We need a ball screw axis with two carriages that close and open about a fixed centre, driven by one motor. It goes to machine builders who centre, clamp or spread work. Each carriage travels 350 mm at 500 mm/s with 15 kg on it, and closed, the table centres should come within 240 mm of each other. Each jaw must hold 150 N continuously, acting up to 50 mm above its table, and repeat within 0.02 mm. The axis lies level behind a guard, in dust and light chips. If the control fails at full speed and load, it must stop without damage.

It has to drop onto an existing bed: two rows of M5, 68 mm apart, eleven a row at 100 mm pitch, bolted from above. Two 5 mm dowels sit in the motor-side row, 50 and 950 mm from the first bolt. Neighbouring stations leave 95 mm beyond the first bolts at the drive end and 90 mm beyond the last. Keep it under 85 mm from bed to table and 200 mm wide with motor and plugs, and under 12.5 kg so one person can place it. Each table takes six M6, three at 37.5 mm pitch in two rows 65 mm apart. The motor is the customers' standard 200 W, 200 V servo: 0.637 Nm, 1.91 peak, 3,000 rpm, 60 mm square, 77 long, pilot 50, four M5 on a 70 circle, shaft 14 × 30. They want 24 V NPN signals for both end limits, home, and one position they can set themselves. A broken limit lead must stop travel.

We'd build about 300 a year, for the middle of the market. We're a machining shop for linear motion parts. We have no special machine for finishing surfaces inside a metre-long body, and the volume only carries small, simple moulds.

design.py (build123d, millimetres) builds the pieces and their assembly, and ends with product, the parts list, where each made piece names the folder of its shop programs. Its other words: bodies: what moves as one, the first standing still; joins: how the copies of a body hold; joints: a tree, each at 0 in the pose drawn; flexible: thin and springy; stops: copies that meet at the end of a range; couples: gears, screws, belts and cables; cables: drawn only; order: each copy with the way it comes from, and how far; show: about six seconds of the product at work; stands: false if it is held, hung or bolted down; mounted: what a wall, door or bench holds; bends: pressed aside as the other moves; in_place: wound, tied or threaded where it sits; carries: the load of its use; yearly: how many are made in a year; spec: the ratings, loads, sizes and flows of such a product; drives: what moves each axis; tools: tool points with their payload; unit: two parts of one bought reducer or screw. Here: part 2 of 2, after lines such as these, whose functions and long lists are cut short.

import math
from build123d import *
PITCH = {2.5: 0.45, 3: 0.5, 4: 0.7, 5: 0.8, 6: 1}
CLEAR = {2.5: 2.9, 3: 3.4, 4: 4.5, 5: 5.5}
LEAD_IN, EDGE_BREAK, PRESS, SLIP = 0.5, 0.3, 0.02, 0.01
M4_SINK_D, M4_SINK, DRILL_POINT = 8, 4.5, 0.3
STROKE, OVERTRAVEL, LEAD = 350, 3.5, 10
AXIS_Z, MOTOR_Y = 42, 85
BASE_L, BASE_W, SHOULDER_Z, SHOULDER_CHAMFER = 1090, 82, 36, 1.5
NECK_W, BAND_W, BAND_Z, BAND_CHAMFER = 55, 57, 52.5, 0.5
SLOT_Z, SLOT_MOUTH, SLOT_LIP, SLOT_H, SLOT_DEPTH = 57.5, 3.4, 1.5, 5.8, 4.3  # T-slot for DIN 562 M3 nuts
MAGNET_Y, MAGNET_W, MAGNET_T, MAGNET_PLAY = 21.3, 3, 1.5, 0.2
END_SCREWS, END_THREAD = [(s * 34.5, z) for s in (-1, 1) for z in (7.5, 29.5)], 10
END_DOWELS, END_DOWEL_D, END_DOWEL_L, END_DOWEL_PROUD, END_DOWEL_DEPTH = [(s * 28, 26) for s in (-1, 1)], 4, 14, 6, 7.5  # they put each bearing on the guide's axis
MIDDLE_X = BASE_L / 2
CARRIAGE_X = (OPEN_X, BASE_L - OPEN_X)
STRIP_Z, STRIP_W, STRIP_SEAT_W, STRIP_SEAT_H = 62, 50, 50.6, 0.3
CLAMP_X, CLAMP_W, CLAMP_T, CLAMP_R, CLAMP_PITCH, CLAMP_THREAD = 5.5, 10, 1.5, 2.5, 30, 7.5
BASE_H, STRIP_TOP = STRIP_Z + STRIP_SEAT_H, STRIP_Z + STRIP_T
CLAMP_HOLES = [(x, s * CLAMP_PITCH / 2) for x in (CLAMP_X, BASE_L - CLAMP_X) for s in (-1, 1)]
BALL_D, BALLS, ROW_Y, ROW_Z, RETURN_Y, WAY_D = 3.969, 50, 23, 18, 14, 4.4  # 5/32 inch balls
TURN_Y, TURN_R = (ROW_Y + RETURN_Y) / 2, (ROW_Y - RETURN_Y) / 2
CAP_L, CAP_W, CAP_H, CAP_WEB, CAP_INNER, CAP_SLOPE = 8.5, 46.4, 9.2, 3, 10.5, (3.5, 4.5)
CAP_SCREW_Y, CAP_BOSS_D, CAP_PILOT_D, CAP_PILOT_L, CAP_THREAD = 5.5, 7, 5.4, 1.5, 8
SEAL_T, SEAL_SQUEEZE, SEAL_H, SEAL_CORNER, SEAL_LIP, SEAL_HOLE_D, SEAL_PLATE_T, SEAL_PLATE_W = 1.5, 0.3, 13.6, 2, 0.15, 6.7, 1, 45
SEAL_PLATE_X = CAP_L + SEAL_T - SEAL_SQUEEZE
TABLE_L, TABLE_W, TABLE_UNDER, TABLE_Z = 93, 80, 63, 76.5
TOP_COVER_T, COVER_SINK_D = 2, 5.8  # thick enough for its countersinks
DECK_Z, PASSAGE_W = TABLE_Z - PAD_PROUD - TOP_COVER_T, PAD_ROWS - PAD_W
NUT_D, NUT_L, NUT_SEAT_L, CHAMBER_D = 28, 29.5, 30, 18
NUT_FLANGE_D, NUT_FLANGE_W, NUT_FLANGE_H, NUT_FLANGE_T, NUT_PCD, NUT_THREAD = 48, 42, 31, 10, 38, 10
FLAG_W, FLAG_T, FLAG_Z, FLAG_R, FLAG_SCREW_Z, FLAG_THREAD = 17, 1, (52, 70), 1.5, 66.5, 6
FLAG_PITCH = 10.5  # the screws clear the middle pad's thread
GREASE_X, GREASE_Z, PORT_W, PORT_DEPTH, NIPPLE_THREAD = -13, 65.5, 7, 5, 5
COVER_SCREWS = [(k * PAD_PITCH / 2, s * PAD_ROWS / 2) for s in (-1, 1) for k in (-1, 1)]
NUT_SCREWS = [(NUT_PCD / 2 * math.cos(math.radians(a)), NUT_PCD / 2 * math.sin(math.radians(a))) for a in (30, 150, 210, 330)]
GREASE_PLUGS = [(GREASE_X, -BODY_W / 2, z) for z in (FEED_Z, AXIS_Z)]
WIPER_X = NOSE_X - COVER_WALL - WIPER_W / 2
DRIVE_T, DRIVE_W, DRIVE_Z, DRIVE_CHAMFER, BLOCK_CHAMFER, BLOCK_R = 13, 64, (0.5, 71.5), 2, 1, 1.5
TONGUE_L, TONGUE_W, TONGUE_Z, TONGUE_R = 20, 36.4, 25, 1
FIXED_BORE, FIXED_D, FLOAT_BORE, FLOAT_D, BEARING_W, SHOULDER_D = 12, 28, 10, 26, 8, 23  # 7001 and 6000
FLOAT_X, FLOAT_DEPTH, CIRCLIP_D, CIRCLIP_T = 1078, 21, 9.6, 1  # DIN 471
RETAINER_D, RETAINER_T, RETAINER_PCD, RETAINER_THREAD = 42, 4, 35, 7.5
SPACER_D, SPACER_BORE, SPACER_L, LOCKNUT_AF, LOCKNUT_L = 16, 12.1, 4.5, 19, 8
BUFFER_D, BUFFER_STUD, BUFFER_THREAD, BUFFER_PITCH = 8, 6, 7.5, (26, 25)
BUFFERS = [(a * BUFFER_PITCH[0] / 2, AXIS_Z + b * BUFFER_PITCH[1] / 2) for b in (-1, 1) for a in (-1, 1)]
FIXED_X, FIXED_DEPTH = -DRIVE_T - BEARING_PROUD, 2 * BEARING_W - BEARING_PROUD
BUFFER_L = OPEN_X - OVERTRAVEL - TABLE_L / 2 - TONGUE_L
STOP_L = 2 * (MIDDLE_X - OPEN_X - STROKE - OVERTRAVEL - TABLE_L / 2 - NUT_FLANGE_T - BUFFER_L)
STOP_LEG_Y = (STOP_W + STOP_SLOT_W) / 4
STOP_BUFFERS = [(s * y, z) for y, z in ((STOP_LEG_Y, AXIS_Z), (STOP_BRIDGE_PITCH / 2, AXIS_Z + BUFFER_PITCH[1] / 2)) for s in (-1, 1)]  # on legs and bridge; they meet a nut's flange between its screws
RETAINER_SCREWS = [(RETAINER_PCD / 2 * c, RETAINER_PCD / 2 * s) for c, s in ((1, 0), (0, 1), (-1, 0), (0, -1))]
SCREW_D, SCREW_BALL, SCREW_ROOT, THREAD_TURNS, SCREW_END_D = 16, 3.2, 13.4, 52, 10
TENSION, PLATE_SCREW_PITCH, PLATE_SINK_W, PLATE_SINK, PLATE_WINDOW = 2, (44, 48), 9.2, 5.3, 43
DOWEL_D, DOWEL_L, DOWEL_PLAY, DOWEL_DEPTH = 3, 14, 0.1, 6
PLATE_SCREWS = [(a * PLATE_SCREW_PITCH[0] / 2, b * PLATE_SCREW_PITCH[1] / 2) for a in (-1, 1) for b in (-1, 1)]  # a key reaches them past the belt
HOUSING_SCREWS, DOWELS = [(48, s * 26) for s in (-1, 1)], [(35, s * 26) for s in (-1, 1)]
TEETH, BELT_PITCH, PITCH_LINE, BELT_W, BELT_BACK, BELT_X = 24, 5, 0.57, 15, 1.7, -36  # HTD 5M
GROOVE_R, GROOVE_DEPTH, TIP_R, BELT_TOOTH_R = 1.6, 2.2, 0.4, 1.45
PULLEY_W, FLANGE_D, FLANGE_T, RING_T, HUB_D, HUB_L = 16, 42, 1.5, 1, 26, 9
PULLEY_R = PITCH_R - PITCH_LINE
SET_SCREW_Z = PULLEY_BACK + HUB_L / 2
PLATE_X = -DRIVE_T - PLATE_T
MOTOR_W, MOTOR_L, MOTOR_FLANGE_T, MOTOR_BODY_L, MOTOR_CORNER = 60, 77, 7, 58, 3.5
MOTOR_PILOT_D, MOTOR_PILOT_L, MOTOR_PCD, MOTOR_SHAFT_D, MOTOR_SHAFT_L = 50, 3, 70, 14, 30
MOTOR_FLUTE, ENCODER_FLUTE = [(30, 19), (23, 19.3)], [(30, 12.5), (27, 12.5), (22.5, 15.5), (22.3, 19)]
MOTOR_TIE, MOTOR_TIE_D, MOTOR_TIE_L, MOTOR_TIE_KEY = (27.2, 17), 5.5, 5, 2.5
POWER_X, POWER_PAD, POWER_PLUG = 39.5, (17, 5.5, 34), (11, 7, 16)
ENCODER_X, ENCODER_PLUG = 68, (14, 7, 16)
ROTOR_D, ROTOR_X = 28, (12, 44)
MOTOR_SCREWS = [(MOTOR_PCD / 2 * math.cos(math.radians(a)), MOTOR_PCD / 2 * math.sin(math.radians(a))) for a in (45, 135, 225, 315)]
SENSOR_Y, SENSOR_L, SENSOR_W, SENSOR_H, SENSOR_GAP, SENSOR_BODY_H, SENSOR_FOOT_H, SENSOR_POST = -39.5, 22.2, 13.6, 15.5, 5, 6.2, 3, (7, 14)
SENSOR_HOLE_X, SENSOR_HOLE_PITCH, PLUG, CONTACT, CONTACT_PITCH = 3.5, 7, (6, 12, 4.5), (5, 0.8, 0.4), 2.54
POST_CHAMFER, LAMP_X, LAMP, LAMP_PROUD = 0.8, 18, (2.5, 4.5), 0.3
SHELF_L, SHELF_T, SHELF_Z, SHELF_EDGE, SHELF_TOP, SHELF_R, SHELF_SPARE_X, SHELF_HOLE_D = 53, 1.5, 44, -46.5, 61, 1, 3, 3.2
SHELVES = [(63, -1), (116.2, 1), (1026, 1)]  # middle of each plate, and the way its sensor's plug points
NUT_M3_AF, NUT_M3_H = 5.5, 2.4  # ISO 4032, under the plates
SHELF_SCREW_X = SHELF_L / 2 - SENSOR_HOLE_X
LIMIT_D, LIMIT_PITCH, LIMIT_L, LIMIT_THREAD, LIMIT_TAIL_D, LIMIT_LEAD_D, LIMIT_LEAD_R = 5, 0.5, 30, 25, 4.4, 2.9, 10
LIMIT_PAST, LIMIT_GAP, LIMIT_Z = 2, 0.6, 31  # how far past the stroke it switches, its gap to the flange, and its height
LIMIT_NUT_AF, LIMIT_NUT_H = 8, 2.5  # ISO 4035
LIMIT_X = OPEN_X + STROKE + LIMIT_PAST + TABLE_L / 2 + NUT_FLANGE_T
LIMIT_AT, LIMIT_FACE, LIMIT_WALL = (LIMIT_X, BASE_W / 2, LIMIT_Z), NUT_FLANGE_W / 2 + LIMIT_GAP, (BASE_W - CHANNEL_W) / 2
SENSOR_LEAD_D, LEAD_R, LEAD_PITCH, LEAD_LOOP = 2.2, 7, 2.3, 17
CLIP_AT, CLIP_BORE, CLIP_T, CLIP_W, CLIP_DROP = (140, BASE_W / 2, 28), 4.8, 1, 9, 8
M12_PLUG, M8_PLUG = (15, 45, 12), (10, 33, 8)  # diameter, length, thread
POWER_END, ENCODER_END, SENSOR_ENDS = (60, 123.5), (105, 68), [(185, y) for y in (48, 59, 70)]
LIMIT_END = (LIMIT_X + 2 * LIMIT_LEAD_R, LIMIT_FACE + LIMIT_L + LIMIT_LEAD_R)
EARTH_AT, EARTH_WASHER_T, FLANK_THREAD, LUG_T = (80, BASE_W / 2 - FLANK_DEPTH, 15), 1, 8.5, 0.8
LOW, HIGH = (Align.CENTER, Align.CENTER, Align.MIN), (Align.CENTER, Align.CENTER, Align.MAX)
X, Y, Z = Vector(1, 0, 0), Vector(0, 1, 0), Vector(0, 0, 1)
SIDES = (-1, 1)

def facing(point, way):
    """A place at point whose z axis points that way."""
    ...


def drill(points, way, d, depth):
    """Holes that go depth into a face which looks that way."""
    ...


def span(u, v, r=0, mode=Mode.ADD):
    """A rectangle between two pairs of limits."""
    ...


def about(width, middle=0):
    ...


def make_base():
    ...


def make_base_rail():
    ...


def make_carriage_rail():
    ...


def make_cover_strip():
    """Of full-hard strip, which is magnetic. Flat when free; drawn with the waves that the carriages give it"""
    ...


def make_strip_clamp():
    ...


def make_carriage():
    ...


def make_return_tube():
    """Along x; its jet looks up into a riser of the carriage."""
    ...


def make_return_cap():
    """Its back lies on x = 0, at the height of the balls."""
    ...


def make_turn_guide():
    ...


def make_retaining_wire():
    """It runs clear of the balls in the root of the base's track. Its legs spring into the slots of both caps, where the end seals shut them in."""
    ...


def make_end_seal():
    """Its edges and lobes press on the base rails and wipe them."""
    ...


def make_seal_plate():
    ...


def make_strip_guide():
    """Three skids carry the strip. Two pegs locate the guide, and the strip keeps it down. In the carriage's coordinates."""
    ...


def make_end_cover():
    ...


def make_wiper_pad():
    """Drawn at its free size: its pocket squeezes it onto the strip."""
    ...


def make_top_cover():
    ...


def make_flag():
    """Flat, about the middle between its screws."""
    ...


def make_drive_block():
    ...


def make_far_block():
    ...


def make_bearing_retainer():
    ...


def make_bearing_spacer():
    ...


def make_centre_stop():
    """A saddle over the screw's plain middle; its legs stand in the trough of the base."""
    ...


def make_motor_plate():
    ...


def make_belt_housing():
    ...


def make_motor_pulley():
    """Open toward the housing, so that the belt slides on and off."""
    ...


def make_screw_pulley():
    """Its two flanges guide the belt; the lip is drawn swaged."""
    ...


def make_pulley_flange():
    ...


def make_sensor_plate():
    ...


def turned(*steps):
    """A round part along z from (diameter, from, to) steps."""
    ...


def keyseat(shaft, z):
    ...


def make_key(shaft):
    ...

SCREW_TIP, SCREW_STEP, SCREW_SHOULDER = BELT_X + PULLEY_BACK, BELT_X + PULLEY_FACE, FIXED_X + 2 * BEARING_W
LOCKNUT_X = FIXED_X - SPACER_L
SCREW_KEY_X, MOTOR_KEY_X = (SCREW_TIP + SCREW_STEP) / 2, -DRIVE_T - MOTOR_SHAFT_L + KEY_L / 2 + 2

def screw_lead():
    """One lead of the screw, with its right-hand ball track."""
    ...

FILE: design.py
def make_ball_screw():
    """Along z, with the base's x as its z. The near half is right-handed, the far half left-handed.
    Made to order, with short nuts and trimmed flanges, and timed so that they stand alike about the middle."""
    clip, neck, threaded = FLOAT_X + BEARING_W, FLOAT_X - BEARING_W, THREAD_TURNS * LEAD
    right = screw_lead()
    halves = ((SCREW_SHOULDER, right), (neck - threaded, mirror(right, Plane.YZ)))
    with BuildPart() as screw:
        add(turned((SCREW_END_D, SCREW_TIP, SCREW_STEP), (FIXED_BORE, SCREW_STEP, SCREW_SHOULDER), (SCREW_D, SCREW_SHOULDER + threaded, neck - threaded),
                   (SCREW_ROOT - 2 * EDGE_BREAK, neck, FLOAT_X), (FLOAT_BORE, FLOAT_X, clip), (CIRCLIP_D, clip, clip + CIRCLIP_T + 0.1), (FLOAT_BORE, clip + CIRCLIP_T + 0.1, clip + 3)))
        chamfer(screw.edges().group_by(Axis.Z)[0] + screw.edges().group_by(Axis.Z)[-1], LEAD_IN)
        extrude(keyseat(SCREW_END_D, SCREW_KEY_X), amount=SCREW_END_D, mode=Mode.SUBTRACT)
        add([Pos(0, 0, start + k * LEAD) * length for start, length in halves for k in range(THREAD_TURNS)])
    return screw.part


def make_ball_nut():
    """The flange bears on z = 0."""
    with BuildPart() as nut:
        with BuildSketch():
            Circle(NUT_FLANGE_D / 2)
            Rectangle(NUT_FLANGE_W, NUT_FLANGE_H, mode=Mode.INTERSECT)
        extrude(amount=NUT_FLANGE_T)
        Cylinder((NUT_D - 2 * PRESS) / 2, NUT_L, align=HIGH)
        chamfer(nut.edges().group_by(Axis.Z)[0], LEAD_IN)
        drill([(0, 0, NUT_FLANGE_T)], Z, SCREW_D + 0.1, NUT_FLANGE_T + NUT_L)
        drill([(u, v, NUT_FLANGE_T) for u, v in NUT_SCREWS], Z, CLEAR[4], NUT_FLANGE_T)
    return nut.part


def fluted(points):
    """The motor's square section, from the points of half a corner."""
    corner = points + [(v, u) for u, v in reversed(points)]
    return [p for k in range(4) for p in ((u, v) if k == 0 else (-v, u) if k == 1 else (-u, -v) if k == 2 else (v, -u) for u, v in corner)]


def make_servo_motor():
    """The flange lies on x = 0, the shaft points to -x and the plugs to +y."""
    half = MOTOR_W / 2
    with BuildPart() as motor:
        with BuildSketch(Plane.YZ) as flange:
            Rectangle(MOTOR_W, MOTOR_W)
            chamfer(flange.vertices(), MOTOR_CORNER)
        extrude(amount=MOTOR_FLANGE_T)
        drill([(MOTOR_FLANGE_T, u, v) for u, v in MOTOR_SCREWS], X, CLEAR[5], MOTOR_FLANGE_T)
        for points, length in ((MOTOR_FLUTE, MOTOR_BODY_L), (ENCODER_FLUTE, MOTOR_L)):
            with BuildSketch(Plane.YZ):
                Polygon(*fluted(points), align=None)
            extrude(amount=length)
        u, v = MOTOR_TIE
        ties = [(-u, v), (v, u), (u, -v), (-v, -u)]
        with Locations(*[(MOTOR_BODY_L, u, v) for u, v in ties]):
            Box(2 * MOTOR_TIE_L, MOTOR_TIE_D + 1, MOTOR_TIE_D + 1, mode=Mode.SUBTRACT)
        with Locations(*[facing((MOTOR_BODY_L - MOTOR_TIE_L, u, v), X) for u, v in ties]):
            Cylinder(MOTOR_TIE_D / 2, MOTOR_TIE_L - 1, align=LOW)
        with BuildSketch(Plane.YZ.offset(MOTOR_BODY_L - 1)):
            with Locations(*ties):
                RegularPolygon(MOTOR_TIE_KEY / 2, 6, major_radius=False)
        extrude(amount=-MOTOR_TIE_KEY, mode=Mode.SUBTRACT)
        with Locations(facing((0, 0, 0), -X)):
            Cylinder((MOTOR_PILOT_D - PRESS) / 2, MOTOR_PILOT_L, align=LOW)
        for x, y, size in ((POWER_X, half, POWER_PAD), (POWER_X, half + POWER_PAD[1], POWER_PLUG), (ENCODER_X, half, ENCODER_PLUG)):
            with Locations((x, y + size[1] / 2, 0)):
                Box(*size)
        drill([(-MOTOR_PILOT_L, 0, 0)], -X, MOTOR_SHAFT_D + 0.1, MOTOR_PILOT_L + MOTOR_BODY_L)
        drill([(ROTOR_X[0] - 0.1, 0, 0)], -X, ROTOR_D + 1, ROTOR_X[1] - ROTOR_X[0] + 0.2)
    return motor.part


def make_servo_shaft():
    """Along z, the motor's flange at z = 0."""
    with BuildPart() as shaft:
        add(turned((MOTOR_SHAFT_D, -MOTOR_SHAFT_L, MOTOR_BODY_L - 1), (ROTOR_D, *ROTOR_X)))
        chamfer(shaft.edges().group_by(Axis.Z)[0], LEAD_IN)
        extrude(keyseat(MOTOR_SHAFT_D, MOTOR_KEY_X + DRIVE_T), amount=MOTOR_SHAFT_D, mode=Mode.SUBTRACT)
    return shaft.part


def make_timing_belt():
    seat = PULLEY_R - GROOVE_DEPTH + GROOVE_R + 0.05
    with BuildPart() as belt:
        with BuildSketch():
            with Locations((MOTOR_Y / 2, 0)):
                SlotCenterToCenter(MOTOR_Y, 2 * (PULLEY_R + BELT_BACK))
                SlotCenterToCenter(MOTOR_Y, 2 * PULLEY_R, mode=Mode.SUBTRACT)
            wrap = [math.radians(90 + 360 * k / TEETH) for k in range(TEETH // 2 + 1)]
            with Locations(*[(x + s * seat * math.cos(a), seat * math.sin(a)) for x, s in ((0, 1), (MOTOR_Y, -1)) for a in wrap],
                           *[(x, s * seat) for x in range(BELT_PITCH, MOTOR_Y, BELT_PITCH) for s in SIDES]):
                Circle(BELT_TOOTH_R)
        extrude(amount=BELT_W / 2, both=True)
    return belt.part


def make_fork_sensor():
    """Its foot begins at x = 0, and its four contacts point to +x."""
    with BuildPart() as sensor:
        with BuildSketch(Plane.XZ):
            Polygon((0, 0), (SENSOR_L, 0), (SENSOR_L, SENSOR_BODY_H), (SENSOR_POST[1], SENSOR_BODY_H), (SENSOR_POST[1], SENSOR_H),
                    (SENSOR_POST[0], SENSOR_H), (SENSOR_POST[0], SENSOR_FOOT_H), (0, SENSOR_FOOT_H), align=None)
        extrude(amount=SENSOR_W / 2, both=True)
        with Locations((SENSOR_L / 2, 0, SENSOR_BODY_H)):
            Box(SENSOR_L, SENSOR_GAP, SENSOR_H, align=LOW, mode=Mode.SUBTRACT)
        chamfer(sensor.edges().group_by(Axis.Z)[-1].filter_by(Axis.Y), POST_CHAMFER)
        with BuildSketch(Plane.XY.offset(SENSOR_BODY_H)):
            with Locations((LAMP_X, 0)):
                SlotOverall(LAMP[1], LAMP[0], rotation=90)
        extrude(amount=LAMP_PROUD)
        drill([(SENSOR_HOLE_X, s * SENSOR_HOLE_PITCH / 2, SENSOR_FOOT_H) for s in SIDES], Z, CLEAR[3], SENSOR_FOOT_H)
        with Locations((SENSOR_L + CONTACT[0] / 2, 0, PLUG[2] / 2)), GridLocations(0, CONTACT_PITCH, 1, 4):
            Box(*CONTACT)
    return sensor.part


def make_sensor_plug():
    """Its lead leaves at the rear, along the plate."""
    with BuildPart() as plug:
        with Locations((SENSOR_L + PLUG[0] / 2, 0, 0)):
            Box(*PLUG, align=LOW)
        with Locations((SENSOR_L + CONTACT[0] / 2, 0, PLUG[2] / 2)), GridLocations(0, CONTACT_PITCH, 1, 4):
            Box(CONTACT[0], CONTACT[1] - 2 * PRESS, CONTACT[2] - 2 * PRESS, mode=Mode.SUBTRACT)
    return plug.part


def make_closing_limit_sensor():
    """Its sensing face lies on z = 0, and its lead leaves along +z."""
    return turned((LIMIT_D, 0, LIMIT_THREAD), (LIMIT_TAIL_D, LIMIT_THREAD, LIMIT_L))


def ring(bore, d, width):
    with BuildPart() as part:
        Cylinder(d / 2, width, align=LOW)
        Cylinder(bore / 2, width, align=LOW, mode=Mode.SUBTRACT)
    return part.part


def bearing(bore, d):
    """Inner and outer ring."""
    middle = bore + 0.32 * (d - bore)
    return ring(bore, middle, BEARING_W), ring(middle + 0.1, d, BEARING_W)


HEADS = {"ISO4762": {2.5: (4.5, 2.5, 2), 3: (5.5, 3, 2.5), 4: (7, 4, 3), 5: (8.5, 5, 4)}, "ISO7380": {2.5: (4.7, 1.4, 1.5), 3: (5.7, 1.65, 2)},
         "ISO10642": {2.5: (5.6, 1.55, 1.5)}, "ISO4026": {4: (4, 0, 2)}}  # head diameter, head height, key


def make_screw(standard, size, length):
    d, height, key = HEADS[standard][size]
    top = height if standard in ("ISO4762", "ISO7380") else 0
    with BuildPart() as screw:
        Cylinder(size / 2, length, align=HIGH)
        if standard == "ISO4762":
            Cylinder(d / 2, height, align=LOW)
        elif standard == "ISO7380":
            with BuildSketch(Plane.XZ):
                with BuildLine():
                    Polyline((0.4 * size, height), (0, height), (0, 0), (d / 2, 0), (d / 2, 0.15 * height))
                    RadiusArc((0.4 * size, height), (d / 2, 0.15 * height), 0.6 * d)
                make_face()
            revolve(axis=Axis.Z)
        elif standard == "ISO10642":
            Cone(size / 2, d / 2, height, align=HIGH)
        with BuildSketch(Plane.XY.offset(top)):
            RegularPolygon(key / 2, 6, major_radius=False)
        extrude(amount=-0.45 * size, mode=Mode.SUBTRACT)
    return screw.part


def make_slot_nut():
    with BuildPart() as nut:
        Box(5.5, 5.5, 1.8, align=HIGH)
        drill([(0, 0, 0)], Z, 3, 1.8)
    return nut.part


def hex_nut(size, flats, height):
    with BuildPart() as nut:
        with BuildSketch():
            RegularPolygon(flats / 2, 6, major_radius=False)
        extrude(amount=height)
        drill([(0, 0, height)], Z, size, height)
    return nut.part


def make_sensor_nut():
    return hex_nut(3, NUT_M3_AF, NUT_M3_H)


def make_closing_limit_nut():
    return hex_nut(LIMIT_D, LIMIT_NUT_AF, LIMIT_NUT_H)


def make_locknut():
    with BuildPart() as nut:
        with BuildSketch():
            Circle(LOCKNUT_AF / 2 + 1.5)
            Rectangle(LOCKNUT_AF, LOCKNUT_AF, mode=Mode.INTERSECT)
        extrude(amount=LOCKNUT_L)
        drill([(0, 0, LOCKNUT_L)], Z, FIXED_BORE, LOCKNUT_L)
    return nut.part


def make_circlip():
    with BuildPart() as clip:
        with BuildSketch():
            with Locations((0.3, 0)):
                Circle(CIRCLIP_D / 2 + 1.5)
            Circle(CIRCLIP_D / 2, mode=Mode.SUBTRACT)
            span((-CIRCLIP_D, 0), about(1.5), mode=Mode.SUBTRACT)
        extrude(amount=CIRCLIP_T)
    return clip.part


def make_buffer():
    return turned((4, -BUFFER_STUD, 0), (BUFFER_D, 0, BUFFER_L))


def make_grease_nipple():
    with BuildPart() as nipple:
        add(turned((3, -3.5, 0), (3.6, 2, 4.5)))
        with BuildSketch():
            RegularPolygon(2, 6, major_radius=False)
        extrude(amount=2)
        drill([(0, 0, 4.5)], Z, 1.2, 8)
    return nipple.part


def make_lead_plug(size, poles):
    """A moulded round plug, IEC 61076-2, with a keyed mouth and its pins; the lead enters at z = 0."""
    d, length, thread = size
    mouth = 0.7 * thread
    with BuildPart() as plug:
        add(turned((d / 2, 0, length / 5), (d - 1, length / 5, length - thread - mouth), (d, length - thread - mouth, length - mouth), (thread, length - mouth, length)))
        with BuildSketch(Plane.XY.offset(length)):
            Circle(mouth / 2)
            span(about(thread / 8), (0.4 * mouth, mouth), mode=Mode.SUBTRACT)
        extrude(amount=-mouth, mode=Mode.SUBTRACT)
        with Locations((0, 0, length - mouth)), PolarLocations(mouth / 3.5, poles, start_angle=90 + 180 / poles):
            Cylinder(thread / poles / 4, mouth - 2, align=LOW)
    return plug.part


def make_cable_clip():
    """A P-clip on y = 0, about its screw; the loop hangs below."""
    outside = CLIP_BORE / 2 + CLIP_T
    with BuildPart() as clip:
        with BuildSketch(Plane.YZ):
            span((0, 2 * CLIP_T), (-CLIP_DROP, CLIP_W / 2))
            with Locations((outside, -CLIP_DROP)):
                Circle(outside)
                Circle(CLIP_BORE / 2, mode=Mode.SUBTRACT)
        extrude(amount=CLIP_W / 2, both=True)
        drill([(0, 2 * CLIP_T, 0)], Y, CLEAR[4], 2 * CLIP_T)
    return clip.part


def make_earth_washer():
    """Its teeth bite through the anodising."""
    with BuildPart() as washer:
        with BuildSketch():
            Circle(4)
            Circle(2.15, mode=Mode.SUBTRACT)
            with PolarLocations(4, 11):
                Rectangle(2, 0.4, rotation=20, mode=Mode.SUBTRACT)
        extrude(amount=EARTH_WASHER_T)
    return washer.part


def make_earth_lug():
    with BuildPart() as lug:
        with BuildSketch():
            Circle(4)
            span((0, 9), about(3.6))
            Circle(2.15, mode=Mode.SUBTRACT)
        extrude(amount=LUG_T)
        with Locations((7, 0, 0)):
            Box(4, 3.6, 3, align=LOW)
    return lug.part


# ---------------------------------------------------------------- places

def ball_places():
    """One circuit's balls, evenly spaced: (x, distance outward from the middle of the turns, stretch of the circuit)."""
    straight, turn = TABLE_L, math.pi * TURN_R
    places = []
    for k in range(BALLS):
        lap, s = divmod((k + 0.15) * 2 * (straight + turn) / BALLS, straight + turn)
        way = 1 if lap == 0 else -1
        if s <= straight:
            places.append((way * (s - straight / 2), way * TURN_R, 0))
        else:
            a = (s - straight) / TURN_R
            places.append((way * (straight / 2 + TURN_R * math.sin(a)), way * TURN_R * math.cos(a), way))
    return places


def along_x(x, y=0, z=AXIS_Z):
    """A piece's z along the axis, its x across the base."""
    return Plane((x, y, z), x_dir=Y, z_dir=X).location


CARRIAGES = [Pos(x, 0, 0) for x in CARRIAGE_X]
ENDS = [c * Rot(0, 0, turn) for c in CARRIAGES for turn in (180, 0)]  # -x end, then +x end of each carriage
BLOCKS = [Location(), Pos(BASE_L, 0, 0) * Rot(0, 0, 180)]
NUTS = [ENDS[1] * along_x(TABLE_L / 2), ENDS[2] * along_x(TABLE_L / 2)]
PULLEYS = [along_x(BELT_X), along_x(BELT_X, MOTOR_Y) * Rot(180, 0, 0)]
SENSORS = [Pos(x, SENSOR_Y, SHELF_Z) * Rot(0, 0, 90 - 90 * way) * Pos(-SHELF_L / 2, 0, 0) for x, way in SHELVES]
SLOT_NUT_X = [x + s * SHELF_SCREW_X for x, _ in SHELVES for s in SIDES]

SCREWS = {"Block screw": ("ISO4762", 4, 16), "Nut screw": ("ISO4762", 4, 18), "Cap screw": ("ISO4762", 3, 18),
          "Cover screw": ("ISO10642", 2.5, 12), "Flag screw": ("ISO7380", 2.5, 5), "Clamp screw": ("ISO7380", 3, 8), "Retainer screw": ("ISO4762", 3, 10),
          "Stop screw": ("ISO4762", 4, 12), "Plate screw": ("ISO4762", 5, 14), "Motor screw": ("ISO4762", 5, 16), "Housing screw": ("ISO4762", 4, 14),
          "Screw pulley set screw": ("ISO4026", 4, 8), "Motor pulley set screw": ("ISO4026", 4, 6), "Grease plug": ("ISO4026", 4, 4),
          "Slot screw": ("ISO7380", 3, 5), "Sensor screw": ("ISO7380", 3, 8), "Clip screw": ("ISO4762", 4, 8), "Earth screw": ("ISO4762", 4, 8)}

if __name__ == "__main__":
    screw = {name: make_screw(*size) for name, size in SCREWS.items()}
    base_rail, carriage_rail, carriage, top_cover, wire = make_base_rail(), make_carriage_rail(), make_carriage(), make_top_cover(), make_retaining_wire()
    return_cap, turn_guide, end_seal, seal_plate = make_return_cap(), make_turn_guide(), make_end_seal(), make_seal_plate()
    strip_guide, end_cover, wiper_pad, strip_clamp = make_strip_guide(), make_end_cover(), make_wiper_pad(), make_strip_clamp()
    sensor_plate, sensor, plug, slot_nut, sensor_nut = make_sensor_plate(), make_fork_sensor(), make_sensor_plug(), make_slot_nut(), make_sensor_nut()
    ball_nut, buffer, nipple, return_tube = make_ball_nut(), make_buffer(), make_grease_nipple(), make_return_tube()
    block_dowel, lead_plug = turned((END_DOWEL_D, 0, END_DOWEL_L)), make_lead_plug(M8_PLUG, 4)
    fixed_inner, fixed_outer = bearing(FIXED_BORE, FIXED_D)
    float_inner, float_outer = bearing(FLOAT_BORE, FLOAT_D)
    ball, magnet, washer, dowel = Sphere(BALL_D / 2), Box(BASE_L, MAGNET_W, MAGNET_T, align=HIGH), ring(5.3, 10, 1), turned((DOWEL_D, 0, DOWEL_L))
    assembly = Compound(children=[
        Location() * make_base(),  # Base-1
        *[Pos(MIDDLE_X, s * ROW_Y, ROW_Z) * Rot(s * 90, 0, 0) * base_rail for s in SIDES],  # Base rail
        *[Pos(MIDDLE_X, s * MAGNET_Y, STRIP_Z) * magnet for s in SIDES],  # Magnet strip
        Location() * make_cover_strip(),  # Cover strip-1
        *[b * Pos(CLAMP_X, 0, STRIP_TOP) * strip_clamp for b in BLOCKS],  # Strip clamp
        *[Pos(x, y, STRIP_TOP + CLAMP_T) * screw["Clamp screw"] for x, y in CLAMP_HOLES],  # Clamp screw
        BLOCKS[0] * make_drive_block(),  # Drive block-1
        BLOCKS[1] * make_far_block(),  # Far block-1
        *[b * facing((M4_SINK - DRIVE_T, y, z), -X) * screw["Block screw"] for b in BLOCKS for y, z in END_SCREWS],  # Block screw
        *[b * along_x(END_DOWEL_PROUD - END_DOWEL_L, y, z) * block_dowel for b in BLOCKS for y, z in END_DOWELS],  # Block dowel
        Pos(MIDDLE_X, 0, 0) * make_centre_stop(),  # Centre stop-1
        *[facing((MIDDLE_X, s * STOP_LEG_Y, M4_SINK), -Z) * screw["Stop screw"] for s in SIDES],  # Stop screw
        *[b * along_x(TONGUE_L, y, z) * buffer for b in BLOCKS for y, z in BUFFERS],  # Buffer
        *[facing((MIDDLE_X + end * STOP_L / 2, y, z), end * X) * buffer for end in SIDES for y, z in STOP_BUFFERS],  # Buffer
        along_x(0) * make_ball_screw(),  # Ball screw-1
        NUTS[0] * ball_nut,  # Right-hand nut-1
        NUTS[1] * ball_nut,  # Left-hand nut-1
        *[n * Pos(u, v, NUT_FLANGE_T) * screw["Nut screw"] for n in NUTS for u, v in NUT_SCREWS],  # Nut screw
        *[along_x(FIXED_X + k * BEARING_W) * fixed_inner for k in (1, 0)],  # Fixed bearing inner ring
        *[along_x(FIXED_X + k * BEARING_W) * fixed_outer for k in (1, 0)],  # Fixed bearing outer ring
        along_x(FLOAT_X) * float_inner,  # Far bearing inner ring-1
        along_x(FLOAT_X) * float_outer,  # Far bearing outer ring-1
        along_x(FLOAT_X + BEARING_W) * make_circlip(),  # Circlip-1
        along_x(FIXED_X) * Rot(180, 0, 0) * make_bearing_retainer(),  # Bearing retainer-1
        *[facing((FIXED_X - RETAINER_T, y, AXIS_Z + z), -X) * screw["Retainer screw"] for y, z in RETAINER_SCREWS],  # Retainer screw
        along_x(LOCKNUT_X) * make_bearing_spacer(),  # Bearing spacer-1
        along_x(LOCKNUT_X) * Rot(180, 0, 0) * make_locknut(),  # Locknut-1
        along_x(PLATE_X) * make_motor_plate(),  # Motor plate-1
        *[facing((PLATE_X + PLATE_SINK, y, AXIS_Z + z), -X) * screw["Plate screw"] for y, z in PLATE_SCREWS],  # Plate screw
        *[along_x(PLATE_X - DOWEL_DEPTH + 1, y, AXIS_Z + z) * dowel for y, z in DOWELS],  # Dowel
        along_x(PLATE_X) * make_belt_housing(),  # Belt housing-1
        *[along_x(-DRIVE_T - M4_SINK, y, AXIS_Z + z) * screw["Housing screw"] for y, z in HOUSING_SCREWS],  # Housing screw
        Pos(-DRIVE_T, MOTOR_Y, AXIS_Z) * make_servo_motor(),  # Servo motor-1
        along_x(-DRIVE_T, MOTOR_Y) * make_servo_shaft(),  # Servo shaft-1
        *[along_x(MOTOR_FLANGE_T - DRIVE_T, MOTOR_Y + y, AXIS_Z + z) * washer for y, z in MOTOR_SCREWS],  # Motor washer
        *[along_x(MOTOR_FLANGE_T - DRIVE_T + 1, MOTOR_Y + y, AXIS_Z + z) * screw["Motor screw"] for y, z in MOTOR_SCREWS],  # Motor screw
        PULLEYS[0] * make_screw_pulley(),  # Screw pulley-1
        PULLEYS[1] * make_motor_pulley(),  # Motor pulley-1
        PULLEYS[0] * Pos(0, 0, PULLEY_W / 2) * make_pulley_flange(),  # Pulley flange-1
        along_x(SCREW_KEY_X) * make_key(SCREW_END_D),  # Screw key-1
        along_x(MOTOR_KEY_X, MOTOR_Y) * make_key(MOTOR_SHAFT_D),  # Motor key-1
        *[PULLEYS[0] * facing(way * HUB_D / 2 + Z * SET_SCREW_Z, way) * screw["Screw pulley set screw"] for way in (-X, Y)],  # Screw pulley set screw
        *[PULLEYS[1] * facing(way * HUB_D / 2 + Z * SET_SCREW_Z, way) * screw["Motor pulley set screw"] for way in (-X, Y)],  # Motor pulley set screw
        along_x(BELT_X) * make_timing_belt(),  # Timing belt-1
        *[c * carriage for c in CARRIAGES],  # Carriage
        *[c * Pos(0, s * ROW_Y, ROW_Z) * Rot(-s * 90, 0, 0) * carriage_rail for c in CARRIAGES for s in SIDES],  # Carriage rail
        *[c * Pos(0, s * RETURN_Y, ROW_Z) * return_tube for c in CARRIAGES for s in SIDES],  # Return tube
        *[c * Pos(x, s * (TURN_Y + out), ROW_Z) * ball for c in CARRIAGES for s in SIDES for x, out, _ in ball_places()],  # Ball
        *[e * Pos(TABLE_L / 2, s * TURN_Y, ROW_Z) * turn_guide for e in ENDS for s in SIDES],  # Turn guide
        *[e * Pos(TABLE_L / 2, 0, ROW_Z) * return_cap for e in ENDS],  # Return cap
        *[e * Pos(0, 0, ROW_Z) * wire for e in ENDS],  # Retaining wire
        *[e * along_x(TABLE_L / 2 + CAP_L, 0, ROW_Z) * end_seal for e in ENDS],  # End seal
        *[e * along_x(TABLE_L / 2 + SEAL_PLATE_X, 0, ROW_Z) * seal_plate for e in ENDS],  # Seal plate

        *[e * along_x(TABLE_L / 2 + SEAL_PLATE_X + SEAL_PLATE_T, s * CAP_SCREW_Y, ROW_Z) * screw["Cap screw"] for e in ENDS for s in SIDES],  # Cap screw
        *[e * strip_guide for e in ENDS],  # Strip guide
        *[e * end_cover for e in ENDS],  # End cover
        *[e * Pos(WIPER_X, 0, STRIP_TOP) * wiper_pad for e in ENDS],  # Wiper pad
        *[c * Pos(0, 0, DECK_Z) * top_cover for c in CARRIAGES],  # Top cover
        *[c * Pos(x, y, DECK_Z + TOP_COVER_T - 0.1) * screw["Cover screw"] for c in CARRIAGES for x, y in COVER_SCREWS],  # Cover screw
        *[c * facing((GREASE_X, PORT_DEPTH - TABLE_W / 2, GREASE_Z), -Y) * nipple for c in CARRIAGES],  # Grease nipple
        *[c * facing(p, -Y) * screw["Grease plug"] for c in CARRIAGES for p in GREASE_PLUGS],  # Grease plug
        CARRIAGES[0] * Pos(0, FLAG_T - TABLE_W / 2, FLAG_SCREW_Z) * Rot(90, 0, 0) * make_flag(),  # Flag-1
        *[CARRIAGES[0] * facing((s * FLAG_PITCH / 2, -TABLE_W / 2, FLAG_SCREW_Z), -Y) * screw["Flag screw"] for s in SIDES],  # Flag screw
        *[Pos(x, 0, 0) * sensor_plate for x, _ in SHELVES],  # Sensor plate
        *[Pos(x, SLOT_LIP - BAND_W / 2, SLOT_Z) * Rot(90, 0, 0) * slot_nut for x in SLOT_NUT_X],  # Slot nut
        *[facing((x, -BAND_W / 2 - SHELF_T, SLOT_Z), -Y) * screw["Slot screw"] for x in SLOT_NUT_X],  # Slot screw
        *[place * sensor for place in SENSORS],  # Fork sensor
        *[place * plug for place in SENSORS],  # Sensor plug
        *[place * Pos(SENSOR_HOLE_X, s * SENSOR_HOLE_PITCH / 2, SENSOR_FOOT_H) * screw["Sensor screw"] for place in SENSORS for s in SIDES],  # Sensor screw
        *[place * Pos(SENSOR_HOLE_X, s * SENSOR_HOLE_PITCH / 2, -SHELF_T - NUT_M3_H) * sensor_nut for place in SENSORS for s in SIDES],  # Sensor nut
        Pos(LIMIT_X, LIMIT_FACE, LIMIT_Z) * Rot(-90, 0, 0) * make_closing_limit_sensor(),  # Closing limit sensor-1
        Pos(LIMIT_AT) * Rot(-90, 0, 0) * make_closing_limit_nut(),  # Closing limit nut-1
        along_x(*POWER_END, M12_PLUG[0] / 2) * make_lead_plug(M12_PLUG, 4),  # Power plug-1
        along_x(*ENCODER_END, M12_PLUG[0] / 2) * make_lead_plug(M12_PLUG, 8),  # Encoder plug-1
        *[along_x(x, y, M8_PLUG[0] / 2) * lead_plug for x, y in (*SENSOR_ENDS, LIMIT_END)],  # Sensor lead plug
        Pos(CLIP_AT) * make_cable_clip(),  # Cable clip-1
        Pos(CLIP_AT) * Rot(-90, 0, 0) * Pos(0, 0, 2 * CLIP_T) * screw["Clip screw"],  # Clip screw-1
        facing(EARTH_AT, Y) * make_earth_washer(),  # Earth washer-1
        Pos(EARTH_AT) * Rot(-90, 0, 180) * Pos(0, 0, EARTH_WASHER_T) * make_earth_lug(),  # Earth lug-1
        Pos(EARTH_AT) * Rot(-90, 0, 0) * Pos(0, 0, EARTH_WASHER_T + LUG_T) * screw["Earth screw"],  # Earth screw-1
    ])


def copies(name, *numbers):
    return [f"{name}-{n}" for n in numbers]


def made(folder, material, finish, **more):
    return {"folder": folder, "material": material, "finish": finish, **more}


def put(names, way, travel, **more):
    return {"put": [names] if isinstance(names, str) else names, "from": list(way), "travel": travel, **more}


def on_carriage(k):
    """All that rides with carriage k (0: near, 1: far)."""
    counts = {"Carriage": 1, "Carriage rail": 2, "Return tube": 2, "Ball": 2 * BALLS, "Turn guide": 4, "Return cap": 2, "End seal": 2, "Seal plate": 2, "Cap screw": 4, "Strip guide": 2,
              "End cover": 2, "Wiper pad": 2, "Top cover": 1, "Cover screw": 4, "Grease nipple": 1, "Grease plug": 2, "Retaining wire": 2, "Nut screw": 4}
    return [c for name, n in counts.items() for c in copies(name, *range(k * n + 1, k * n + n + 1))] + (["Right-hand nut-1", "Flag-1", *copies("Flag screw", 1, 2)], ["Left-hand nut-1"])[k]


def carriage_steps(k):
    """Each cap is filled like a cup, with grease, balls and turn guides, before it goes on. Each loaded row is laid in with its track upward, and its wire then keeps it there."""
    def balls(stretch, side, out=None):
        """The balls of one circuit on one stretch, those farthest from the middle first; out: of the loaded row, or of the return."""
        numbered = sorted(enumerate(ball_places(), (2 * k + (side > 0)) * BALLS + 1), key=lambda ball: -abs(ball[1][0]))
        return copies("Ball", *[n for n, place in numbered if place[2] == stretch and out in (None, place[1] > 0)])

    def cap(end, s):
        filling = [put(list(twins), -s * X, 10) for twins in zip(balls(s, -1), balls(s, 1))]
        return [{"group": f"cap {end}", "steps": [{"put": copies("Return cap", end)}, *filling, put(copies("Turn guide", 2 * end - 1, 2 * end), -s * X, 10)]}, put(f"@cap {end}", s * X, 15)]

    ends = ((2 * k + 1, -1), (2 * k + 2, 1))
    steps = [{"put": copies("Carriage", k + 1)}, put(copies("Grease plug", 2 * k + 1, 2 * k + 2), -Y, 10), put(copies("Grease nipple", k + 1), -Y, 12),
             put(copies("Carriage rail", 2 * k + 1), -Y, 10), put(copies("Carriage rail", 2 * k + 2), Y, 10), put(copies("Return tube", 2 * k + 1, 2 * k + 2), X, 100),
             *cap(*ends[0]), put(balls(0, -1, False) + balls(0, 1, False), X, 100), *cap(*ends[1])]
    for n, s in ends:
        steps += [put(balls(0, s, True), s * Y, 10), put(copies("Retaining wire", n), s * Y, 20)]
    for end, s in ends:
        steps += [put(copies("End seal", end), s * X, 10), put(copies("Seal plate", end), s * X, 10), put(copies("Cap screw", 2 * end - 1, 2 * end), s * X, 22), put(copies("Strip guide", end), Z, 20)]
    return steps


def lead(d, finish, *points):
    return {"d": d, "finish": finish, "through": [["frame", [round(v, 2) for v in Vector(p)], [round(v, 3) for v in Vector(way).normalized()]] for p, way in points]}


def sensor_lead(k):
    """Behind the sensors, round the drive block, under the motor plate and through the clip to its plug. All of it lies in the open, and follows when a sensor is moved."""
    (middle, way), lane, r = SHELVES[k], (2, 0, 1)[k], SENSOR_LEAD_D / 2
    start = Vector(middle + way * (SENSOR_L + PLUG[0] - SHELF_L / 2), SENSOR_Y, SHELF_Z + PLUG[2] / 2)
    behind, low = (SENSOR_Y + SENSOR_W / 2 - BAND_W / 2 - SHELF_T) / 2, SHELF_Z + SHELF_R / 4 + r
    high, bend, beside, turn = low + lane * LEAD_PITCH, LEAD_R + lane * LEAD_PITCH, -DRIVE_W / 2 - LEAD_PITCH / 2, -DRIVE_T - 2 + LEAD_R
    points = [(start, way * X)]
    if way > 0:  # a loop on the plate lets the plug be drawn off
        x = middle + LEAD_LOOP
        points += [((x, behind - 2 * LEAD_R, start.Z), X), ((x + LEAD_R, behind - LEAD_R, start.Z), Y), ((x, behind, low), -X), ((middle - SHELF_L / 2, behind, low), -X)]
    if middle > MIDDLE_X:  # the long way back lies on the shoulder, against the neck, and leaves the T-slot free for the plate's nuts
        far, near = middle - SHELF_L / 2, SHELVES[1][0] + SHELF_L / 2
        points += [((x, -NECK_W / 2 - r, SHOULDER_Z + r), -X) for x in (far - 40, near + 40)] + [((near, behind, high), -X)]
    if way > 0:
        points += [((SHELVES[0][0] - SHELF_L / 2, behind, high), -X)]
    x, y = turn - bend, BASE_W / 2 - 2 + bend
    in_clip = Vector(CLIP_AT) + Vector(0, CLIP_BORE / 2 + CLIP_T, -CLIP_DROP) + Y.rotate(Axis.X, 120 * (1 - lane) + 60) * (CLIP_BORE / 2 - r)
    points += [((CLAMP_X, beside, high), -X), ((turn, beside, high), -X), ((x, beside, high - bend), -Z), ((x, beside, r + LEAD_R), -Z), ((x, beside + LEAD_R, r), Y),
               ((x, y - bend, r), Y), ((turn, y, r), X), ((CLIP_AT[0] - (45, 55, 45)[lane], y, r), X), (in_clip - X * CLIP_W / 2, X), (in_clip + X * CLIP_W / 2, X), ((*SENSOR_ENDS[lane], M8_PLUG[0] / 2), X)]
    return lead(SENSOR_LEAD_D, "light grey rubber", *points)


def limit_lead():
    """Out of the closing limit sensor, and down to its plug on the machine's bed."""
    (end, y), low, r = LIMIT_END, M8_PLUG[0] / 2, LIMIT_LEAD_R
    return lead(LIMIT_LEAD_D, "light grey rubber", ((LIMIT_X, y - r, LIMIT_Z), Y), ((LIMIT_X, y, LIMIT_Z - r), -Z), ((LIMIT_X, y, low + r), -Z), ((LIMIT_X + r, y, low), X), ((end, y, low), X))


BALL_SCREW = "ball screw 16 x 10 C7, right and left hand, with two flanged nuts and finished ends"
SERVO = "AC servo motor 200 W 200 V 0.637 Nm 3000 rpm, 60 frame, with 17-bit encoder and plugs"
FIXED_BEARING = "angular contact ball bearing 7001-2RS 12x28x8, matched for preload"
ANODISED, EXTRUDED, PLATE = "#e6e6e6 anodised aluminium", "aluminium 6063-T6", "aluminium 6061-T6"
TRAVEL = [-OVERTRAVEL, STROKE + OVERTRAVEL]
POWER_OUT = (POWER_X - DRIVE_T, MOTOR_Y + MOTOR_W / 2 + POWER_PAD[1] + POWER_PLUG[1] / 2, AXIS_Z - POWER_PLUG[2] / 2)
ENCODER_OUT = (ENCODER_X + ENCODER_PLUG[0] / 2 - DRIVE_T, MOTOR_Y + MOTOR_W / 2 + ENCODER_PLUG[1] / 2, AXIS_Z)
POWER_IN, ENCODER_IN = (Vector(*end, M12_PLUG[0] / 2) for end in (POWER_END, ENCODER_END))

product = {
    "name": "Twin-carriage ball screw linear axis, size 80",
    "yearly": 300,
    "pieces": {
        "Base": made("base", EXTRUDED, ANODISED),
        "Base rail": made("base_rail", "bearing steel 100Cr6", "steel"),
        "Carriage": made("carriage", EXTRUDED, ANODISED),
        "Carriage rail": made("carriage_rail", "bearing steel 100Cr6", "steel"),
        "Return tube": made("return_tube", "acetal (POM)", "black plastic"),
        "Return cap": made("return_cap", "acetal (POM)", "black plastic"),
        "Turn guide": made("turn_guide", "acetal (POM)", "black plastic"),
        "Retaining wire": made("retaining_wire", "stainless spring steel 301", "stainless steel", flexible=True),
        "End seal": made("end_seal", "rubber NBR", "black rubber"),
        "Seal plate": made("seal_plate", "stainless steel 304", "stainless steel"),
        "Strip guide": made("strip_guide", "acetal (POM)", "white plastic"),
        "End cover": made("end_cover", "acetal (POM)", "white plastic"),
        "Wiper pad": made("wiper_pad", "felt", "white felt"),
        "Top cover": made("top_cover", "aluminium 5052-H32", ANODISED),
        "Flag": made("flag", "stainless spring steel 301", "stainless steel"),
        "Cover strip": made("cover_strip", "stainless spring steel 301", "stainless steel", flexible=True),
        "Strip clamp": made("strip_clamp", "stainless steel 304", "stainless steel"),
        "Drive block": made("drive_block", PLATE, ANODISED),
        "Far block": made("far_block", PLATE, ANODISED),
        "Centre stop": made("centre_stop", PLATE, ANODISED),
        "Bearing retainer": made("bearing_retainer", "steel C45", "blackened steel"),
        "Bearing spacer": made("bearing_spacer", "steel C45", "blackened steel"),
        "Motor plate": made("motor_plate", PLATE, ANODISED),
        "Belt housing": made("belt_housing", PLATE, ANODISED),
        "Screw pulley": made("screw_pulley", PLATE, "aluminium", set=True),
        "Motor pulley": made("motor_pulley", PLATE, "aluminium"),
        "Pulley flange": made("pulley_flange", "aluminium 5052-H32", "aluminium"),
        "Sensor plate": made("sensor_plate", "steel DC01", "zinc steel"),
        "Ball screw": {"bought": BALL_SCREW, "material": "steel", "finish": "steel", "grams": 1620,
                       "threads": [{"male": True, "d": FIXED_BORE, "pitch": 1, "from": [0, 0, SCREW_STEP], "to": [0, 0, LOCKNUT_X + 2]}]},
        "Right-hand nut": {"bought": BALL_SCREW, "material": "steel", "finish": "steel", "grams": 170},
        "Left-hand nut": {"bought": BALL_SCREW, "material": "steel", "finish": "steel", "grams": 170},
        "Servo motor": {"bought": SERVO, "material": "aluminium", "finish": "#e4e4e0 paint", "grams": 720},
        "Servo shaft": {"bought": SERVO, "material": "steel", "finish": "steel", "grams": 190},
        "Fixed bearing inner ring": {"bought": FIXED_BEARING, "material": "steel", "finish": "steel", "grams": 8},
        "Fixed bearing outer ring": {"bought": FIXED_BEARING, "material": "steel", "finish": "steel", "grams": 14},
        "Far bearing inner ring": {"bought": "BEARING 6000"},
        "Far bearing outer ring": {"bought": "BEARING 6000"},
        "Circlip": {"bought": "circlip DIN 471 10x1", "material": "spring steel", "finish": "blackened steel", "grams": 0.4, "flexible": True},
        "Locknut": {"bought": "bearing locknut RN12 M12x1 with set screw and brass pad", "material": "steel", "finish": "blackened steel", "grams": 13,
                    "threads": [{"male": False, "d": FIXED_BORE, "pitch": 1, "from": [0, 0, 0], "to": [0, 0, LOCKNUT_L]}]},
        "Timing belt": {"bought": "timing belt HTD 290-5M-15", "material": "rubber", "finish": "black rubber", "grams": 17},
        "Screw key": {"bought": "parallel key DIN 6885 A 3x3x16", "material": "steel", "finish": "steel", "grams": 1},
        "Motor key": {"bought": "parallel key DIN 6885 A 5x5x16", "material": "steel", "finish": "steel", "grams": 3},
        "Ball": {"bought": f"BALL {BALL_D}"},
        "Magnet strip": {"bought": "rubber-bonded ferrite magnetic tape 3 x 1.5", "material": "ferrite", "finish": "dark grey plastic", "grams": 18},
        "Buffer": {"bought": f"polyurethane buffer {BUFFER_D} x {BUFFER_L:g}, 95 Shore A, with M4 stud", "material": "rubber", "finish": "#c98a2b plastic", "grams": 2,
                   "threads": [{"male": True, "d": 4, "pitch": PITCH[4], "from": [0, 0, 0], "to": [0, 0, -BUFFER_STUD]}]},
        "Grease nipple": {"bought": "grease nipple M3", "material": "brass", "finish": "nickel", "grams": 0.5,
                          "threads": [{"male": True, "d": 3, "pitch": PITCH[3], "from": [0, 0, 0], "to": [0, 0, -3.5]}]},
        "Fork sensor": {"bought": "fork photo sensor EE-SX674 NPN 24 V, 5 mm slot", "material": "plastic", "finish": "#dcdcd6 plastic", "grams": 3},
        "Sensor plug": {"bought": "4-pole sensor plug 2.54 mm, L bridged to plus for light-on, with its lead leaving at the rear", "material": "plastic", "finish": "black plastic", "grams": 1},
        "Closing limit sensor": {"bought": "inductive proximity sensor M5x0.5 x 30, flush, 1.2 mm, NPN normally closed, 24 V, IP67", "material": "stainless steel", "finish": "stainless steel", "grams": 3,
                                 "threads": [{"male": True, "d": LIMIT_D, "pitch": LIMIT_PITCH, "from": [0, 0, 0], "to": [0, 0, LIMIT_THREAD]}]},
        "Closing limit nut": {"bought": f"ISO4035 M{LIMIT_D}x{LIMIT_PITCH}", "finish": "zinc steel"},
        "Slot nut": {"bought": "square nut DIN 562 M3", "material": "steel", "finish": "zinc steel", "grams": 0.3,
                     "threads": [{"male": False, "d": 3, "pitch": PITCH[3], "from": [0, 0, 0], "to": [0, 0, -1.8]}]},
        "Power plug": {"bought": "motor lead with moulded M12 plug, S-coded, 4-pole: three phases and earth, 630 V 12 A, IP67", "material": "plastic", "finish": "black plastic", "grams": 25},
        "Encoder plug": {"bought": "shielded encoder lead with moulded M12 plug, A-coded 8-pole, 30 V 2 A, IP67", "material": "plastic", "finish": "black plastic", "grams": 22},
        "Sensor lead plug": {"bought": "moulded M8 plug, A-coded 4-pole, 30 V 3 A, IP67", "material": "plastic", "finish": "black plastic", "grams": 8},
        "Cable clip": {"bought": "nylon P-clip 4.8 for M4", "material": "plastic", "finish": "black plastic", "grams": 0.5},
        "Earth lug": {"bought": "ring terminal M4 for the earth wire", "material": "copper", "finish": "tin", "grams": 0.6},
        "Earth washer": {"bought": "toothed lock washer DIN 6798 A 4.3", "material": "spring steel", "finish": "zinc steel", "grams": 0.2},
        "Sensor nut": {"bought": "ISO4032 M3", "finish": "zinc steel"},
        "Motor washer": {"bought": "ISO7089 M5"},
        "Dowel": {"bought": f"ISO2338 {DOWEL_D}x{DOWEL_L}"},
        "Block dowel": {"bought": f"ISO2338 {END_DOWEL_D}x{END_DOWEL_L}"},
        **{name: {"bought": f"{standard} M{size}x{length}", "finish": "zinc steel"} for name, (standard, size, length) in SCREWS.items()},
    },
    "bodies": {
        "frame": ["Base-1"],
        "near carriage": on_carriage(0),
        "far carriage": on_carriage(1),
        "screw": ["Ball screw-1", *copies("Fixed bearing inner ring", 1, 2), "Far bearing inner ring-1", "Circlip-1", "Bearing spacer-1", "Locknut-1",
                  "Screw pulley-1", "Pulley flange-1", "Screw key-1", *copies("Screw pulley set screw", 1, 2)],
        "rotor": ["Servo shaft-1", "Motor pulley-1", "Motor key-1", *copies("Motor pulley set screw", 1, 2)],
    },
    # Screws and grease plugs are set with medium threadlocker, all but the earth screw and those that bear on plastic.
    "joins": [
        # Such rails are pressed in and ground in place. These float in toughened epoxy while a ground setting bar holds their tracks to gauge,
        # so that the seats' errors go into the glue line; the bar is located by the base's dowel holes, or the carriage's nut seats
        *[[f"Base rail-{n}", "Base-1", "glue"] for n in (1, 2)],
        *[[f"Magnet strip-{n}", "Base-1", "glue"] for n in (1, 2)],
        *[[f"Carriage rail-{n}", f"Carriage-{(n + 1) // 2}", "glue"] for n in (1, 2, 3, 4)],
        *[[f"Return tube-{n}", f"Carriage-{(n + 1) // 2}", "press"] for n in (1, 2, 3, 4)],
        *[[f"Retaining wire-{n}", "Return cap-1" if n <= 2 else "Return cap-3", "snap"] for n in (1, 2, 3, 4)],  # and alike into the carriage's other cap
        *[[f"Block dowel-{n}", "Drive block-1" if n <= 2 else "Far block-1", "press"] for n in (1, 2, 3, 4)],
        *[[f"Wiper pad-{n}", f"End cover-{n}", "press"] for n in (1, 2, 3, 4)],
        *[[f"Dowel-{n}", "Motor plate-1", "press"] for n in (1, 2)],
        # A plug is held by its sprung contacts
        *[[f"Sensor plug-{n}", f"Fork sensor-{n}", "press"] for n in (1, 2, 3)],
        ["Far bearing inner ring-1", "Ball screw-1", "press"],  # a k5 seat, drawn at its nominal size
        ["Screw pulley-1", "Pulley flange-1", "stake"],
    ],
    "joints": [
        {"name": "near slide", "type": "slide", "on": "frame", "moves": "near carriage", "at": [CARRIAGE_X[0], 0, ROW_Z], "axis": [1, 0, 0], "range": TRAVEL},
        {"name": "far slide", "type": "slide", "on": "frame", "moves": "far carriage", "at": [CARRIAGE_X[1], 0, ROW_Z], "axis": [-1, 0, 0], "range": TRAVEL},
        {"name": "screw", "type": "hinge", "on": "frame", "moves": "screw", "at": [0, 0, AXIS_Z], "axis": [1, 0, 0]},
        {"name": "motor", "type": "hinge", "on": "frame", "moves": "rotor", "at": [0, MOTOR_Y, AXIS_Z], "axis": [1, 0, 0]},
    ],
    "stops": [
        {"joint": "near slide", "at": TRAVEL[0], "between": ["Carriage-1", "Buffer-1"]}, {"joint": "near slide", "at": TRAVEL[1], "between": ["Right-hand nut-1", "Buffer-9"]},
        {"joint": "far slide", "at": TRAVEL[0], "between": ["Carriage-2", "Buffer-5"]}, {"joint": "far slide", "at": TRAVEL[1], "between": ["Left-hand nut-1", "Buffer-13"]},
    ],
    "couples": [
        {"follows": "screw", "drive": "near slide", "ratio": -360 / LEAD, "between": ["Ball screw-1", "Right-hand nut-1"], "unit": True},
        {"follows": "far slide", "drive": "screw", "ratio": -LEAD / 360, "between": ["Left-hand nut-1", "Ball screw-1"], "unit": True},
        {"follows": "motor", "drive": "screw", "between": ["Motor pulley-1", "Screw pulley-1"], "belt": "Timing belt-1"},
    ],
    "bends": [["Cover strip-1", c] for c in copies("Carriage", 1, 2) + copies("Strip guide", 1, 2, 3, 4) + copies("End cover", 1, 2, 3, 4) + copies("Wiper pad", 1, 2, 3, 4)],
    # 0.637 Nm through the 1:1 belt and a 10 mm lead, at 87%: the thrust is shared by both carriages
    "drives": [{"joint": "near slide", "by": ["Servo motor-1", "Servo shaft-1"], "rated": 347, "peak": 1040, "speed": 500, "brake": False}],
    "tools": [{"on": f"Carriage-{k + 1}", "at": [x, 0, TABLE_Z], "payload_kg": 15} for k, x in enumerate(CARRIAGE_X)],
    # Supply rails, all from the machine's cabinet:
    #   200 V three-phase, 2 A rated and 6 A peak, from the servo amplifier behind its breaker: power plug (12 A), 4 x 0.75 mm2 lead, motor.
    #   5 V, 0.1 A and the serial position signal, from the amplifier: encoder plug, lead that is shielded from end to end, encoder.
    #   24 V, 0.12 A, from the controller's fused supply: one plug and lead each to the open limit, closing limit, home and position sensor; their NPN outputs go to
    #     the amplifier's two overtravel inputs and the controller's home and position inputs. The near carriage's flag works the forks, and its nut's flange the closing limit.
    #     Each fork's plug bridges its L terminal to plus (light-on), and the closing limit is normally closed: an output conducts while its sensor is free, so a broken lead stops travel as a limit does.
    #   Protective earth: from the power plug to the motor's frame, and to the earth screw in the base.
    # No lead is opened on the axis, and no two voltages share a plug.
    # The cabinet's stop button opens the amplifier's safe-torque-off input. There is no brake and no fan, and no cable moves.
    # The axis lies level, behind the guard of the machine that it is built into.
    "cables": [
        lead(6, "black rubber", (POWER_OUT, -Z), ((*POWER_OUT[:2], 27), -Z), (POWER_IN - X * 14, X), (POWER_IN, X)),
        lead(5, "black rubber", (ENCODER_OUT, X), ((78, 102, 38), (0, -1, -0.4)), ((81, 82, 20), (0.3, -1, -1)), (ENCODER_IN, X)),
        lead(1.6, "green rubber", (POWER_IN - Y * 3, (-1, -1, 0)), ((52, 100, 3), -Y), ((52, 62, 6), (0, -1, 0.2)), (Vector(EARTH_AT) + Vector(-9, EARTH_WASHER_T + 1.6, 0), X)),
        *[sensor_lead(k) for k in range(len(SHELVES))],
        limit_lead(),
    ],
    "order": [
        {"put": ["Base-1"]},
        {"put": ["Base rail-1"], "path": [[0, 14, 0], [0, 0, 60]]}, {"put": ["Base rail-2"], "path": [[0, -14, 0], [0, 0, 60]]},
        put(copies("Magnet strip", 1, 2), Z, 10),
        put(copies("Slot nut", 1, 2, 3, 4), -X, 150), put(copies("Slot nut", 5, 6), X, 100),
        {"group": "near carriage", "steps": carriage_steps(0)},
        {"group": "far carriage", "steps": carriage_steps(1)},
        {"group": "drive train", "steps": [
            {"put": ["Ball screw-1", "Right-hand nut-1", "Left-hand nut-1"]},
            put("@near carriage", -X, 215), put(copies("Nut screw", 1, 2, 3, 4), X, 25),
            put("@far carriage", X, 160), put(copies("Nut screw", 5, 6, 7, 8), -X, 25),
            put(["Far bearing inner ring-1", "Far bearing outer ring-1"], X, 15), put("Circlip-1", X, 8)]},
        put("@drive train", X, 1150),
        {"group": "centre stop", "steps": [{"put": ["Centre stop-1"]}, put(copies("Buffer", 9, 10, 11, 12), -X, 10), put(copies("Buffer", 13, 14, 15, 16), X, 10)]},
        put("@centre stop", Z, 60), put(copies("Stop screw", 1, 2), -Z, 20),
        {"group": "drive block", "steps": [{"put": ["Drive block-1"]}, put(copies("Block dowel", 1, 2), X, 30), put(copies("Buffer", 1, 2, 3, 4), X, 10)]},
        put("@drive block", -X, 95), put(copies("Block screw", 1, 2, 3, 4), -X, 25),
        put(["Fixed bearing inner ring-1", "Fixed bearing outer ring-1"], -X, 62), put(["Fixed bearing inner ring-2", "Fixed bearing outer ring-2"], -X, 55),
        put("Bearing retainer-1", -X, 45), put(copies("Retainer screw", 1, 2, 3, 4), -X, 15), put("Bearing spacer-1", -X, 45), put("Locknut-1", -X, 40),
        {"group": "far block", "steps": [{"put": ["Far block-1"]}, put(copies("Block dowel", 3, 4), -X, 30), put(copies("Buffer", 5, 6, 7, 8), -X, 10)]},
        put("@far block", X, 45), put(copies("Block screw", 5, 6, 7, 8), X, 25),
        {"group": "motor plate", "steps": [{"put": ["Motor plate-1"]}, put(copies("Dowel", 1, 2), -X, 15)]},
        put("@motor plate", -X, 45), put(copies("Plate screw", 1, 2, 3, 4), -X, 25),
        {"group": "motor", "steps": [{"put": ["Servo motor-1", "Servo shaft-1"]}, put("Motor key-1", Y, 10), put("Motor pulley-1", -X, 35),
                                     put("Motor pulley set screw-1", -Y, 12), put("Motor pulley set screw-2", -Z, 12)]},
        put("@motor", X, 40), put(copies("Motor washer", 1, 2, 3, 4), X, 80), put(copies("Motor screw", 1, 2, 3, 4), X, 90),
        # The loose belt is opened over the screw pulley's flanges; both then slide on together, and the motor plate is drawn out to tension it
        {"group": "screw pulley", "steps": [{"put": ["Pulley flange-1"]}, put("Screw pulley-1", -X, 10), {"put": ["Timing belt-1"], "in_place": "opened"}]},
        put("Screw key-1", Y, 10), put("@screw pulley", -X, 35), put("Screw pulley set screw-1", -Y, 12), put("Screw pulley set screw-2", Z, 12),
        put("Belt housing-1", -X, 40), put(copies("Housing screw", 1, 2), X, 20),
        put("Cover strip-1", Z, 20), put(copies("Strip clamp", 1, 2), Z, 15), put(copies("Clamp screw", 1, 2, 3, 4), Z, 15),
        *[step for n in (1, 2, 3, 4) for step in ({"group": f"end cover {n}", "steps": [{"put": [f"End cover-{n}"]}, put(f"Wiper pad-{n}", -Z, 10)]}, put(f"@end cover {n}", Z, 20))],
        put(copies("Top cover", 1, 2), Z, 10), put(copies("Cover screw", *range(1, 9)), Z, 15),
        *[step for n, (_, way) in enumerate(SHELVES, 1) for step in (
            {"group": f"sensor {n}", "steps": [{"put": [f"Sensor plate-{n}"]}, put(f"Fork sensor-{n}", Z, 20), put(copies("Sensor screw", 2 * n - 1, 2 * n), Z, 20),
                                               put(copies("Sensor nut", 2 * n - 1, 2 * n), -Z, 8), put(f"Sensor plug-{n}", way * X, 30)]},
            put(f"@sensor {n}", -Y, 25), put(copies("Slot screw", 2 * n - 1, 2 * n), -Y, 25))],
        {"put": ["Flag-1"], "path": [[0, -1.5, 0], [0, 0, 30]]}, put(copies("Flag screw", 1, 2), -Y, 12),
        put("Closing limit sensor-1", Y, 25), put("Closing limit nut-1", Y, 15),
        put("Earth washer-1", Y, 10), put("Earth lug-1", Y, 10), put("Earth screw-1", Y, 12),
        put("Cable clip-1", Y, 10), put("Clip screw-1", Y, 12), put(["Power plug-1", "Encoder plug-1", *copies("Sensor lead plug", 1, 2, 3, 4)], Z, 20),
    ],
    "show": [{"move": {"near slide": STROKE}, "seconds": 1.6}, {"move": {"near slide": 150}, "seconds": 1.2}, {"move": {"near slide": 300}, "seconds": 1.2}, {"move": {"near slide": 0}, "seconds": 2}],
    "carries": [{"on": [f"Carriage-{n}"], "newtons": 150} for n in (1, 2)],
    "stands": False, "mounted": ["Base-1"],
    "spec": {"grams": 10700, "size": [1163, None, TABLE_Z], "volts": 200, "watts": 200, "mates": [["Motor plate-1", "PCD 70"], ["Carriage-1", "M6"], ["Carriage-2", "M6"]]},
}
